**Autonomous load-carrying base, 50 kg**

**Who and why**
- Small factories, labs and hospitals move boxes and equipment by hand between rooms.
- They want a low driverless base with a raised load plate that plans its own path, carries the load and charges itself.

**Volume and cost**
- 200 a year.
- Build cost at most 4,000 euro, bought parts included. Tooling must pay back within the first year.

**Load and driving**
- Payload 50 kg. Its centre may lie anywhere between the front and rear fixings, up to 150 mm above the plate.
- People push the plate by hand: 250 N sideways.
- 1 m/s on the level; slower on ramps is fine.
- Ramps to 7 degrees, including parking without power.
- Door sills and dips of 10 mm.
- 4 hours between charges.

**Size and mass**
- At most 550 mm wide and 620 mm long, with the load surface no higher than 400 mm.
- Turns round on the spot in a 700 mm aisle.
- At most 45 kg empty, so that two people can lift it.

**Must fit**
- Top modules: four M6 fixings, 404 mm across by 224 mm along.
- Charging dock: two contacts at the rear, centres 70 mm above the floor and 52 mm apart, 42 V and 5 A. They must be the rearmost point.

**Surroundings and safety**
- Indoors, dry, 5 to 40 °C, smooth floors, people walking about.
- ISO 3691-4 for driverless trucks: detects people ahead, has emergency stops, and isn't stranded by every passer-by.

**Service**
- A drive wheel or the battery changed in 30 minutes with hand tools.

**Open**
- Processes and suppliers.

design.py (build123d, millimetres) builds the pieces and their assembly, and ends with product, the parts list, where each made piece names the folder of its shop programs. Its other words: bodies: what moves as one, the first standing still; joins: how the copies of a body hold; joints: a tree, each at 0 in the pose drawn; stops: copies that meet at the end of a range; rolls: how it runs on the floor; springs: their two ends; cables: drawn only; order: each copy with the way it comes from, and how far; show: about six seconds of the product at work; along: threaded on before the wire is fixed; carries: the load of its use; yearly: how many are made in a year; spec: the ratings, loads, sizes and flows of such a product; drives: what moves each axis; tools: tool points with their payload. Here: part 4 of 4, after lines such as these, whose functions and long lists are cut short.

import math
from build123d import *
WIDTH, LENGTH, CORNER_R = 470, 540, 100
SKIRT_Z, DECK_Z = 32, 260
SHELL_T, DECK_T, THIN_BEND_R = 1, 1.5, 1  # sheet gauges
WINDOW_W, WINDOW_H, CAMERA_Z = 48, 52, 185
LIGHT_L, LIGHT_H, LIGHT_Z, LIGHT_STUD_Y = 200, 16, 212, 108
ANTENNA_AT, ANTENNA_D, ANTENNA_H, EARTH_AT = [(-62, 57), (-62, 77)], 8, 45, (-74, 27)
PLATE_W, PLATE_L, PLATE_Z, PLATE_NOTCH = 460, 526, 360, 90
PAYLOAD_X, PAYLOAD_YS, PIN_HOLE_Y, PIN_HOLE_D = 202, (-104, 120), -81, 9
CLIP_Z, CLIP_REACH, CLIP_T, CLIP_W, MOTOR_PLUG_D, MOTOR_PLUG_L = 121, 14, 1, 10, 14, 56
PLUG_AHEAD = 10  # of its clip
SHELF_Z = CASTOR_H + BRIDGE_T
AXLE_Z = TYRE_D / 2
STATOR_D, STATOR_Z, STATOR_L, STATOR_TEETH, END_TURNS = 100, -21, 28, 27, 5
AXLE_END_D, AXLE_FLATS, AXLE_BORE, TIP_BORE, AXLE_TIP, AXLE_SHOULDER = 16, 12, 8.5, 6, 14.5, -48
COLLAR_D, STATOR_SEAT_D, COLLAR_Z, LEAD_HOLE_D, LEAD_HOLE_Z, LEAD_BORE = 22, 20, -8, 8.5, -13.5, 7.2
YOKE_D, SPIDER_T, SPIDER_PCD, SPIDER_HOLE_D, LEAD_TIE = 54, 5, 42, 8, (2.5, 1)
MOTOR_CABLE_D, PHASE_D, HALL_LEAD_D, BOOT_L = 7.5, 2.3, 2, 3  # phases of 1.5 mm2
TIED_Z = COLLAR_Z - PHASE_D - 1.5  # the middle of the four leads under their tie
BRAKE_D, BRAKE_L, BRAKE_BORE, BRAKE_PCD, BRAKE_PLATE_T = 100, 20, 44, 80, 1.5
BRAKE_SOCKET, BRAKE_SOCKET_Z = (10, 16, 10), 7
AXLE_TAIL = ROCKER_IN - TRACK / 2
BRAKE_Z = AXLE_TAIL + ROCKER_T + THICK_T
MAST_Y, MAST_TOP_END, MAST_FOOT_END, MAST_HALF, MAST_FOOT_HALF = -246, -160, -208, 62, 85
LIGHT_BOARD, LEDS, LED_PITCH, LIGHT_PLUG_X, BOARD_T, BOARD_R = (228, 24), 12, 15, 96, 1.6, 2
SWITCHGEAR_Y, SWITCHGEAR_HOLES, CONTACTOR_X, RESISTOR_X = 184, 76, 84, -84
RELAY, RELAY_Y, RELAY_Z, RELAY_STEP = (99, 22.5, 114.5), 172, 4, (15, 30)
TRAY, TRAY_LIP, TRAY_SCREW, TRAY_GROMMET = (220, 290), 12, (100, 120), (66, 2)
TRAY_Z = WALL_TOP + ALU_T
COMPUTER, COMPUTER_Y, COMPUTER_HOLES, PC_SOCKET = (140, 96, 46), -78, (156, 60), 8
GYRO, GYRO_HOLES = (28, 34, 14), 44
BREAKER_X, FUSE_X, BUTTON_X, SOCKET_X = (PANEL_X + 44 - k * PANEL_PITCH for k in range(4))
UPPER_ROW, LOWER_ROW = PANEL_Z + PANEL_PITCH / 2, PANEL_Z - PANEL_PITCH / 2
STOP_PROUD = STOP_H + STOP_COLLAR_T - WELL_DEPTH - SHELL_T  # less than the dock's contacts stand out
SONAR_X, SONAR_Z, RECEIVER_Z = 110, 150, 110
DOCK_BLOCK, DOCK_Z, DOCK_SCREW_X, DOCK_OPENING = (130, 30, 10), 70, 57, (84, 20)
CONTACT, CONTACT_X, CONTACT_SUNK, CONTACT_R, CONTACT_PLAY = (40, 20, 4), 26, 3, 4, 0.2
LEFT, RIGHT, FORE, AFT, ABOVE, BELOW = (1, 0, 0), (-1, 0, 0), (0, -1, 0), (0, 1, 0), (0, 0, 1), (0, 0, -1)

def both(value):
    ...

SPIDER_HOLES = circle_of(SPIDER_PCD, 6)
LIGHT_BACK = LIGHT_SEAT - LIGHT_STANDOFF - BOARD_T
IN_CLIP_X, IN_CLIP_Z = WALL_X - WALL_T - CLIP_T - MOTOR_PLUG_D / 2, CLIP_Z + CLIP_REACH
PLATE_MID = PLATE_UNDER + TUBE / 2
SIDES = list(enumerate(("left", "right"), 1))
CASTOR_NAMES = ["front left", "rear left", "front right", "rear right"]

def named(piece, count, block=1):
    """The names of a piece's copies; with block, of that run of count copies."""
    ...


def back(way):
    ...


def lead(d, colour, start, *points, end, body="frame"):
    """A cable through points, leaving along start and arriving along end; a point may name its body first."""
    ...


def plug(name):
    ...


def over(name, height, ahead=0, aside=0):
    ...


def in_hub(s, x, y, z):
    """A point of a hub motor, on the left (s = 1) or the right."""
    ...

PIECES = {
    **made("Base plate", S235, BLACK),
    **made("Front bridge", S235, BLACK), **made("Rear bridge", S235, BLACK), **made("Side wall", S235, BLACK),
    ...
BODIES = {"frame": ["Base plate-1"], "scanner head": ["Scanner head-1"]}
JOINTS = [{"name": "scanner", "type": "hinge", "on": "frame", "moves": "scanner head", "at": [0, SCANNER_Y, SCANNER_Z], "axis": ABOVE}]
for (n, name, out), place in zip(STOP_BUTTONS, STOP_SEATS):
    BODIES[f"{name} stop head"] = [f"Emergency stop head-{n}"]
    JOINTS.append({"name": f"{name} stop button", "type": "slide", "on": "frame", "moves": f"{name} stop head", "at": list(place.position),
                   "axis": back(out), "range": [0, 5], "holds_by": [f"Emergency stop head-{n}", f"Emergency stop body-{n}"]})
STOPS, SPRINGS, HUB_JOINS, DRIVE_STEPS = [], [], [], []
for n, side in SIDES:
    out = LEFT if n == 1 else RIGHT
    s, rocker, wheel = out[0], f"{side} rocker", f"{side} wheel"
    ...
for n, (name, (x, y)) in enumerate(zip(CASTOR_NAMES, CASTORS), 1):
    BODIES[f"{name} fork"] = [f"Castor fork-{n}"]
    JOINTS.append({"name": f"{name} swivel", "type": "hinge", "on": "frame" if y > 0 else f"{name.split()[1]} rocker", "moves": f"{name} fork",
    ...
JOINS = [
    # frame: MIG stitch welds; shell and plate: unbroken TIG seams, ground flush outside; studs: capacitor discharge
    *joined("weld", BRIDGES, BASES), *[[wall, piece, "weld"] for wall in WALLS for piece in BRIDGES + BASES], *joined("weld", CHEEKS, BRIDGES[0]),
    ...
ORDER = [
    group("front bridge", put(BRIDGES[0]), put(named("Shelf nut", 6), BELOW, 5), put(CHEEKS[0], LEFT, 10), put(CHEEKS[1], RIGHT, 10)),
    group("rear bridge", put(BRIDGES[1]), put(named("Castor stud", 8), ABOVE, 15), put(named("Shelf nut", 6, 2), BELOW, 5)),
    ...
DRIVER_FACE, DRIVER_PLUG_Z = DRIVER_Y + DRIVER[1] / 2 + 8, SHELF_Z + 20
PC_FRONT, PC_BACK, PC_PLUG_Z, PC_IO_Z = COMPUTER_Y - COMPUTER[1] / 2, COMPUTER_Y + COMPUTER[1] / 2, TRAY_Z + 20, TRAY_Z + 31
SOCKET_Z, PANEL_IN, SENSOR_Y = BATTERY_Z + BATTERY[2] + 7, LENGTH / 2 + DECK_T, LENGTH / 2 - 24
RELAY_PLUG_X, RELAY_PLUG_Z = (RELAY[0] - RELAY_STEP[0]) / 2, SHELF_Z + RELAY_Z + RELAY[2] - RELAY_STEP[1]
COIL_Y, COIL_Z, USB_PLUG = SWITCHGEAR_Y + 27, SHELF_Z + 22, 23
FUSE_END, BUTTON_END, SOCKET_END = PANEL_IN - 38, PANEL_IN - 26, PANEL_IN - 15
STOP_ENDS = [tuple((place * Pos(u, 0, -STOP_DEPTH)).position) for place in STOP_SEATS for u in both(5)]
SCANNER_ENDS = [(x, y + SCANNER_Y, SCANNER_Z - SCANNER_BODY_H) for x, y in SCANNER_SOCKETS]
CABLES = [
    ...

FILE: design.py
    lead(3.5, "blue", AFT, (-29, DRIVER_FACE, DRIVER_PLUG_Z), (-46, -69, 132), (-76, -38, 141), (-85, 31, 140), (-83, 109, 138), (-84, 134, 121),
         (RESISTOR_X, SWITCHGEAR_Y - 32, SHELF_Z + 12), end=AFT),
    lead(2.5, "grey", ABOVE, plug("coil"), over("coil", 18, 14, 14), (102, 170, 172), (107, 208, 145), (99, 226, 126),
         (CONTACTOR_X + 2, COIL_Y, COIL_Z), end=FORE),
    lead(2.5, "grey", AFT, (CONTACTOR_X - 2, COIL_Y, COIL_Z), (64, 224, 127), (40, 207, 160), (40, 193, 201),
         (RELAY_PLUG_X, RELAY_Y + 5, RELAY_PLUG_Z), end=BELOW),
    lead(5, "grey", ABOVE, plug("relay"), over("relay", 39, 16, 7), (RELAY_PLUG_X, RELAY_Y - 5, RELAY_PLUG_Z), end=BELOW),
    lead(4, "yellow", FORE, STOP_ENDS[0], (76, 175, 211), (56, 171, 209), (RELAY_PLUG_X + 3, RELAY_Y + 0.5, RELAY_PLUG_Z), end=BELOW),
    lead(4, "yellow", RIGHT, STOP_ENDS[7], (134, -152, 168), STOP_ENDS[4], end=FORE),
    lead(4, "yellow", AFT, STOP_ENDS[5], (66, -168, 166), (20, -172, 150), (-70, -172, 148), (-118, -154, 150), STOP_ENDS[2], end=RIGHT),
    lead(4, "yellow", LEFT, STOP_ENDS[3], (-132, -104, 166), (-122, -40, 178), (-122, 80, 178), (-106, 160, 192), (-66, 169, 211),
         (-RELAY_PLUG_X, RELAY_Y - 5, RELAY_PLUG_Z), end=BELOW),
    lead(3, "yellow", BELOW, SCANNER_ENDS[2], (-14, -219, 195), (-70, -195, 182), (-112, -125, 182), (-122, -40, 183), (-124, 80, 183),
         (-108, 164, 196), (-66, 174, 214), (-RELAY_PLUG_X, RELAY_Y + 0.5, RELAY_PLUG_Z), end=BELOW),
    lead(3, "grey", FORE, (BUTTON_X, BUTTON_END, UPPER_ROW), (-40, 200, 213), (-RELAY_PLUG_X, RELAY_Y + 6, RELAY_PLUG_Z), end=BELOW),
    lead(4, "grey", ABOVE, plug("driver"), over("driver", 18, -13, 16), (62, 8, 172), (62, 3, 150), (46, -26, 137),
         (21, DRIVER_FACE, DRIVER_PLUG_Z), end=FORE),
    lead(3, "green", AFT, (15, PC_BACK, PC_PLUG_Z), (31, -10, 169), (56, -5, 170), (70, -4, 151), (55, -35, 138),
         (29, DRIVER_FACE, DRIVER_PLUG_Z), end=FORE),
    lead(4, "grey", ABOVE, plug("signals"), over("signals", 28, -22, -4), (48, 22, 204), (28, -8, 189), (25, PC_BACK, PC_IO_Z), end=FORE),
    lead(3.5, "red", ABOVE, plug("computer"), over("computer", 20, -14, -8), (-62, -4, 182),
         (-45, PC_BACK - PC_SOCKET, PC_PLUG_Z), end=FORE),
    lead(3, "black", RIGHT, (-GYRO[0] / 2, 0, TRAY_Z + 8), (-GYRO[0] / 2 - USB_PLUG, 0, TRAY_Z + 8), (-49, 13, 168), (-35, 27, 177),
         (-15, 6, PC_PLUG_Z), (-15, PC_BACK, PC_PLUG_Z), end=FORE),
    lead(3, "red", ABOVE, plug("scanner"), over("scanner", 36, -30, 6), (-30, -110, 212), (-18, -180, 200), SCANNER_ENDS[0], end=ABOVE),
    lead(4, "blue", FORE, (45, PC_FRONT + PC_SOCKET, PC_PLUG_Z), (28, -178, 182), SCANNER_ENDS[1], end=ABOVE),
    lead(3.5, "black", FORE, (-15, PC_FRONT, PC_PLUG_Z), (-8, -190, 178), (0, MAST_Y, CAMERA_Z), end=FORE),
    lead(4, "blue", AFT, (45, PC_BACK - PC_SOCKET, PC_PLUG_Z), (44, -12, 184), (38, 8, 212), (22, 40, 231), (-30, 120, 240),
         (-60, 205, 230), (SOCKET_X, SOCKET_END, UPPER_ROW), end=AFT),
    *[lead(1.5, "grey", ABOVE, (x, PC_BACK - 6, TRAY_Z + COMPUTER[2]), (x, -10, 224), (ax, ay - 16, 232), (ax, ay, DECK_Z - 9), end=ABOVE)
      for x, (ax, ay) in zip((-58.5, -49.5), ANTENNA_AT)],
    lead(2, "yellow", BELOW, (*EARTH_AT, DECK_Z - 8), (-84, 60, 222), (-100, 104, 180), (-TRAY_SCREW[0], TRAY_SCREW[1], TRAY_Z + 2.2),
         end=BELOW),
    lead(4, "red", ABOVE, plug("charger"), (-26, 146, 208), (-48, 174, 223), (-62, 215, 206), (SOCKET_X, SOCKET_END, LOWER_ROW), end=AFT),
    *[lead(2.5, colour, ABOVE, over("dock", 0, -3 * s), over("dock", 16 + 2 * s, 14, -6), (-56 - 2 * s, 165, 170 + 2 * s), (-50 - 2 * s, 215, 132 + 2 * s),
           (-20 - 4 * s, 240 + 3 * s, 102 - 2 * s), (4 * s, 252 + 2 * s, 79 + 6 * s), (s * (16 - CONTACT_X), LENGTH / 2 - 2.5, DOCK_Z), end=(-s, 0, 0))
      for s, colour in ((1, "red"), (-1, "black"))],
    lead(3, "green", AFT, (0, PC_BACK, PC_IO_Z), (8, 30, 198), (76, 115, 212), (114, 186, 186), (114, 222, 156), (SONAR_X + 2, SENSOR_Y, SONAR_Z),
         end=AFT),
    *[lead(3, "green", FORE, (s * (SONAR_X - 2), SENSOR_Y, SONAR_Z), (s * 76, 229, 144), (s * 17, 230, 117), (2 * s, SENSOR_Y, RECEIVER_Z), end=AFT)
      for s in both(1)],
]
for n, side in SIDES:
    s, rocker = 3 - 2 * n, f"{side} rocker"
    out, light, brake = (s, 0, 0), plug(f"{side} light"), plug(f"{side} brake")
    CABLES += [
        lead(MOTOR_CABLE_D, "black", AFT, (50 * s, DRIVER_FACE, DRIVER_PLUG_Z), (s * IN_CLIP_X, -MOTOR_PLUG_L / 2 - PLUG_AHEAD, IN_CLIP_Z), end=AFT),
        {"d": MOTOR_CABLE_D, "finish": "black plastic", "through": [  # the loop lets the rocker swing
            ["frame", (s * IN_CLIP_X, MOTOR_PLUG_L / 2 - PLUG_AHEAD, IN_CLIP_Z), AFT], ["frame", (94 * s, 58, 102), BELOW],
            [rocker, (91 * s, 24, AXLE_Z), FORE], [rocker, (98 * s, 7, AXLE_Z), (s, -1, 0)],
            *[[rocker, in_hub(s, 0, 0, z), out] for z in (AXLE_TAIL - BOOT_L, -24)]]},
        lead(2, "grey", out, in_hub(s, 0, -3.2, -24), in_hub(s, 0, -2.8, -14), in_hub(s, 0, -1, COLLAR_Z + 2), in_hub(s, 0, -1, AXLE_TIP),
             end=out, body=rocker),
        lead(3, "grey", ABOVE, brake, (brake[0] + 22 * s, 50, 192 + 2 * s), (112 * s, 44, 196), (142 * s, -10, 178),
             (rocker, 150 * s, -72, 130), (rocker, 150 * s, -82, 86),
             (rocker, *in_hub(s, 0, -(BRAKE_D + BRAKE_SOCKET[1]) / 2, BRAKE_Z + BRAKE_SOCKET_Z)), end=AFT),
        lead(2.5, "grey", ABOVE, light, (light[0] + 22 * s, 40, 216), (100 * s, 24 + 20 * s, 218), (170 * s, 72 * s, 216),
             (s * (WIDTH / 2 - SHELL_T + LIGHT_BACK - 4), s * LIGHT_PLUG_X, LIGHT_Z), end=out),
    ]
    # Three phases and the Hall lead: out of the cross hole, under their tie, and round the stator's edge, clear of the turning cover.
    for d, colour, x, dz, fan, radius, z in ((PHASE_D, "blue", -1.2, 1.2, -4, 32, -24.4), (PHASE_D, "yellow", 1.2, 1.2, 4, 32, -24.4),
                                             (PHASE_D, "green", -1.2, -1.2, -1.3, 32, -24.4), (HALL_LEAD_D, "white", 1.2, -1.2, 1.3, 35.5, -26.4)):
        way = [((x, -dz, -24), out), ((x, -dz, LEAD_HOLE_Z - 7), out), ((x, 7, LEAD_HOLE_Z + dz), AFT),
               ((x, SPIDER_HOLES[1][1], TIED_Z + dz), AFT), ((fan, YOKE_D / 2 - 3, STATOR_Z + 3.5 + dz / 4), back(out)),
               ((fan, radius, z), AFT)]
        CABLES.append({"d": d, "finish": f"{colour} plastic", "through": [[rocker, in_hub(s, *point), along] for point, along in way]})

product = {
    "name": "Autonomous load-carrying base, 50 kg",
    "yearly": 200,
    "pieces": PIECES,
    "bodies": BODIES,
    "joins": JOINS,
    "joints": JOINTS,
    "stops": STOPS,
    "springs": SPRINGS,
    "rolls": {"along": FORE, "wheels": [[f"{side} wheel", f"Tyre-{n}"] for n, side in SIDES]
              + [[f"{name} roller {k}", copy] for n, name in enumerate(CASTOR_NAMES, 1)
                 for k, copy in enumerate(named("Castor wheel", 2, n), 1)]},
    # the controller keeps to 1 m/s, speeds up at 0.5 m/s2 and stops at 1.2; on a ramp, which the gyro reports, to 0.3 m/s and 0.3 m/s2
    "drives": [*[{"joint": f"{side} wheel", "by": [f"Stator core-{n}", f"Magnet ring-{n}"], "rated": 8.5, "peak": 25.5, "speed": 1380,
                  "brake": True} for n, side in SIDES],
               {"joint": "scanner", "by": ["Scanner base-1", "Scanner head-1"], "rated": 0.01, "peak": 0.02, "speed": 5400}],
    "tools": [{"on": "Plate skin-1", "at": [0, 0, PLATE_Z], "payload_kg": 50}],
    "carries": [{"on": ["Plate skin-1"], "newtons": 490}],
    "cables": CABLES,
    "order": ORDER,
    "show": [{"move": {"roll": -350, "scanner": 720}, "seconds": 1.8},
             {"move": {"scanner": 1080, **{f"{name} swivel": 180 for name in CASTOR_NAMES}}, "seconds": 0.9},
             {"move": {"roll": 250, "scanner": 2160}, "seconds": 2.7}, {"light": True, "seconds": 0.6}],
    "spec": {"size": [WIDTH + 2 * STOP_PROUD, LENGTH + STOP_PROUD + DOCK_BLOCK[2] - CONTACT_SUNK + CONTACT[2], PLATE_Z],
             "grams": 32000, "volts": 37, "watts": 450, "run_hours": 4,
             "loads": [{"on": "Plate skin-1", "newtons": 490, "way": BELOW, "at": [0, PAYLOAD_YS[0], PLATE_Z]},  # payload set well forward
                       {"on": "Plate skin-1", "newtons": 490, "way": BELOW, "at": [0, PAYLOAD_YS[1], PLATE_Z]},  # and well back
                       {"on": "Side rim-1", "newtons": 250, "way": RIGHT, "at": [PLATE_W / 2, 0, PLATE_MID]}]},  # pushed by hand
}
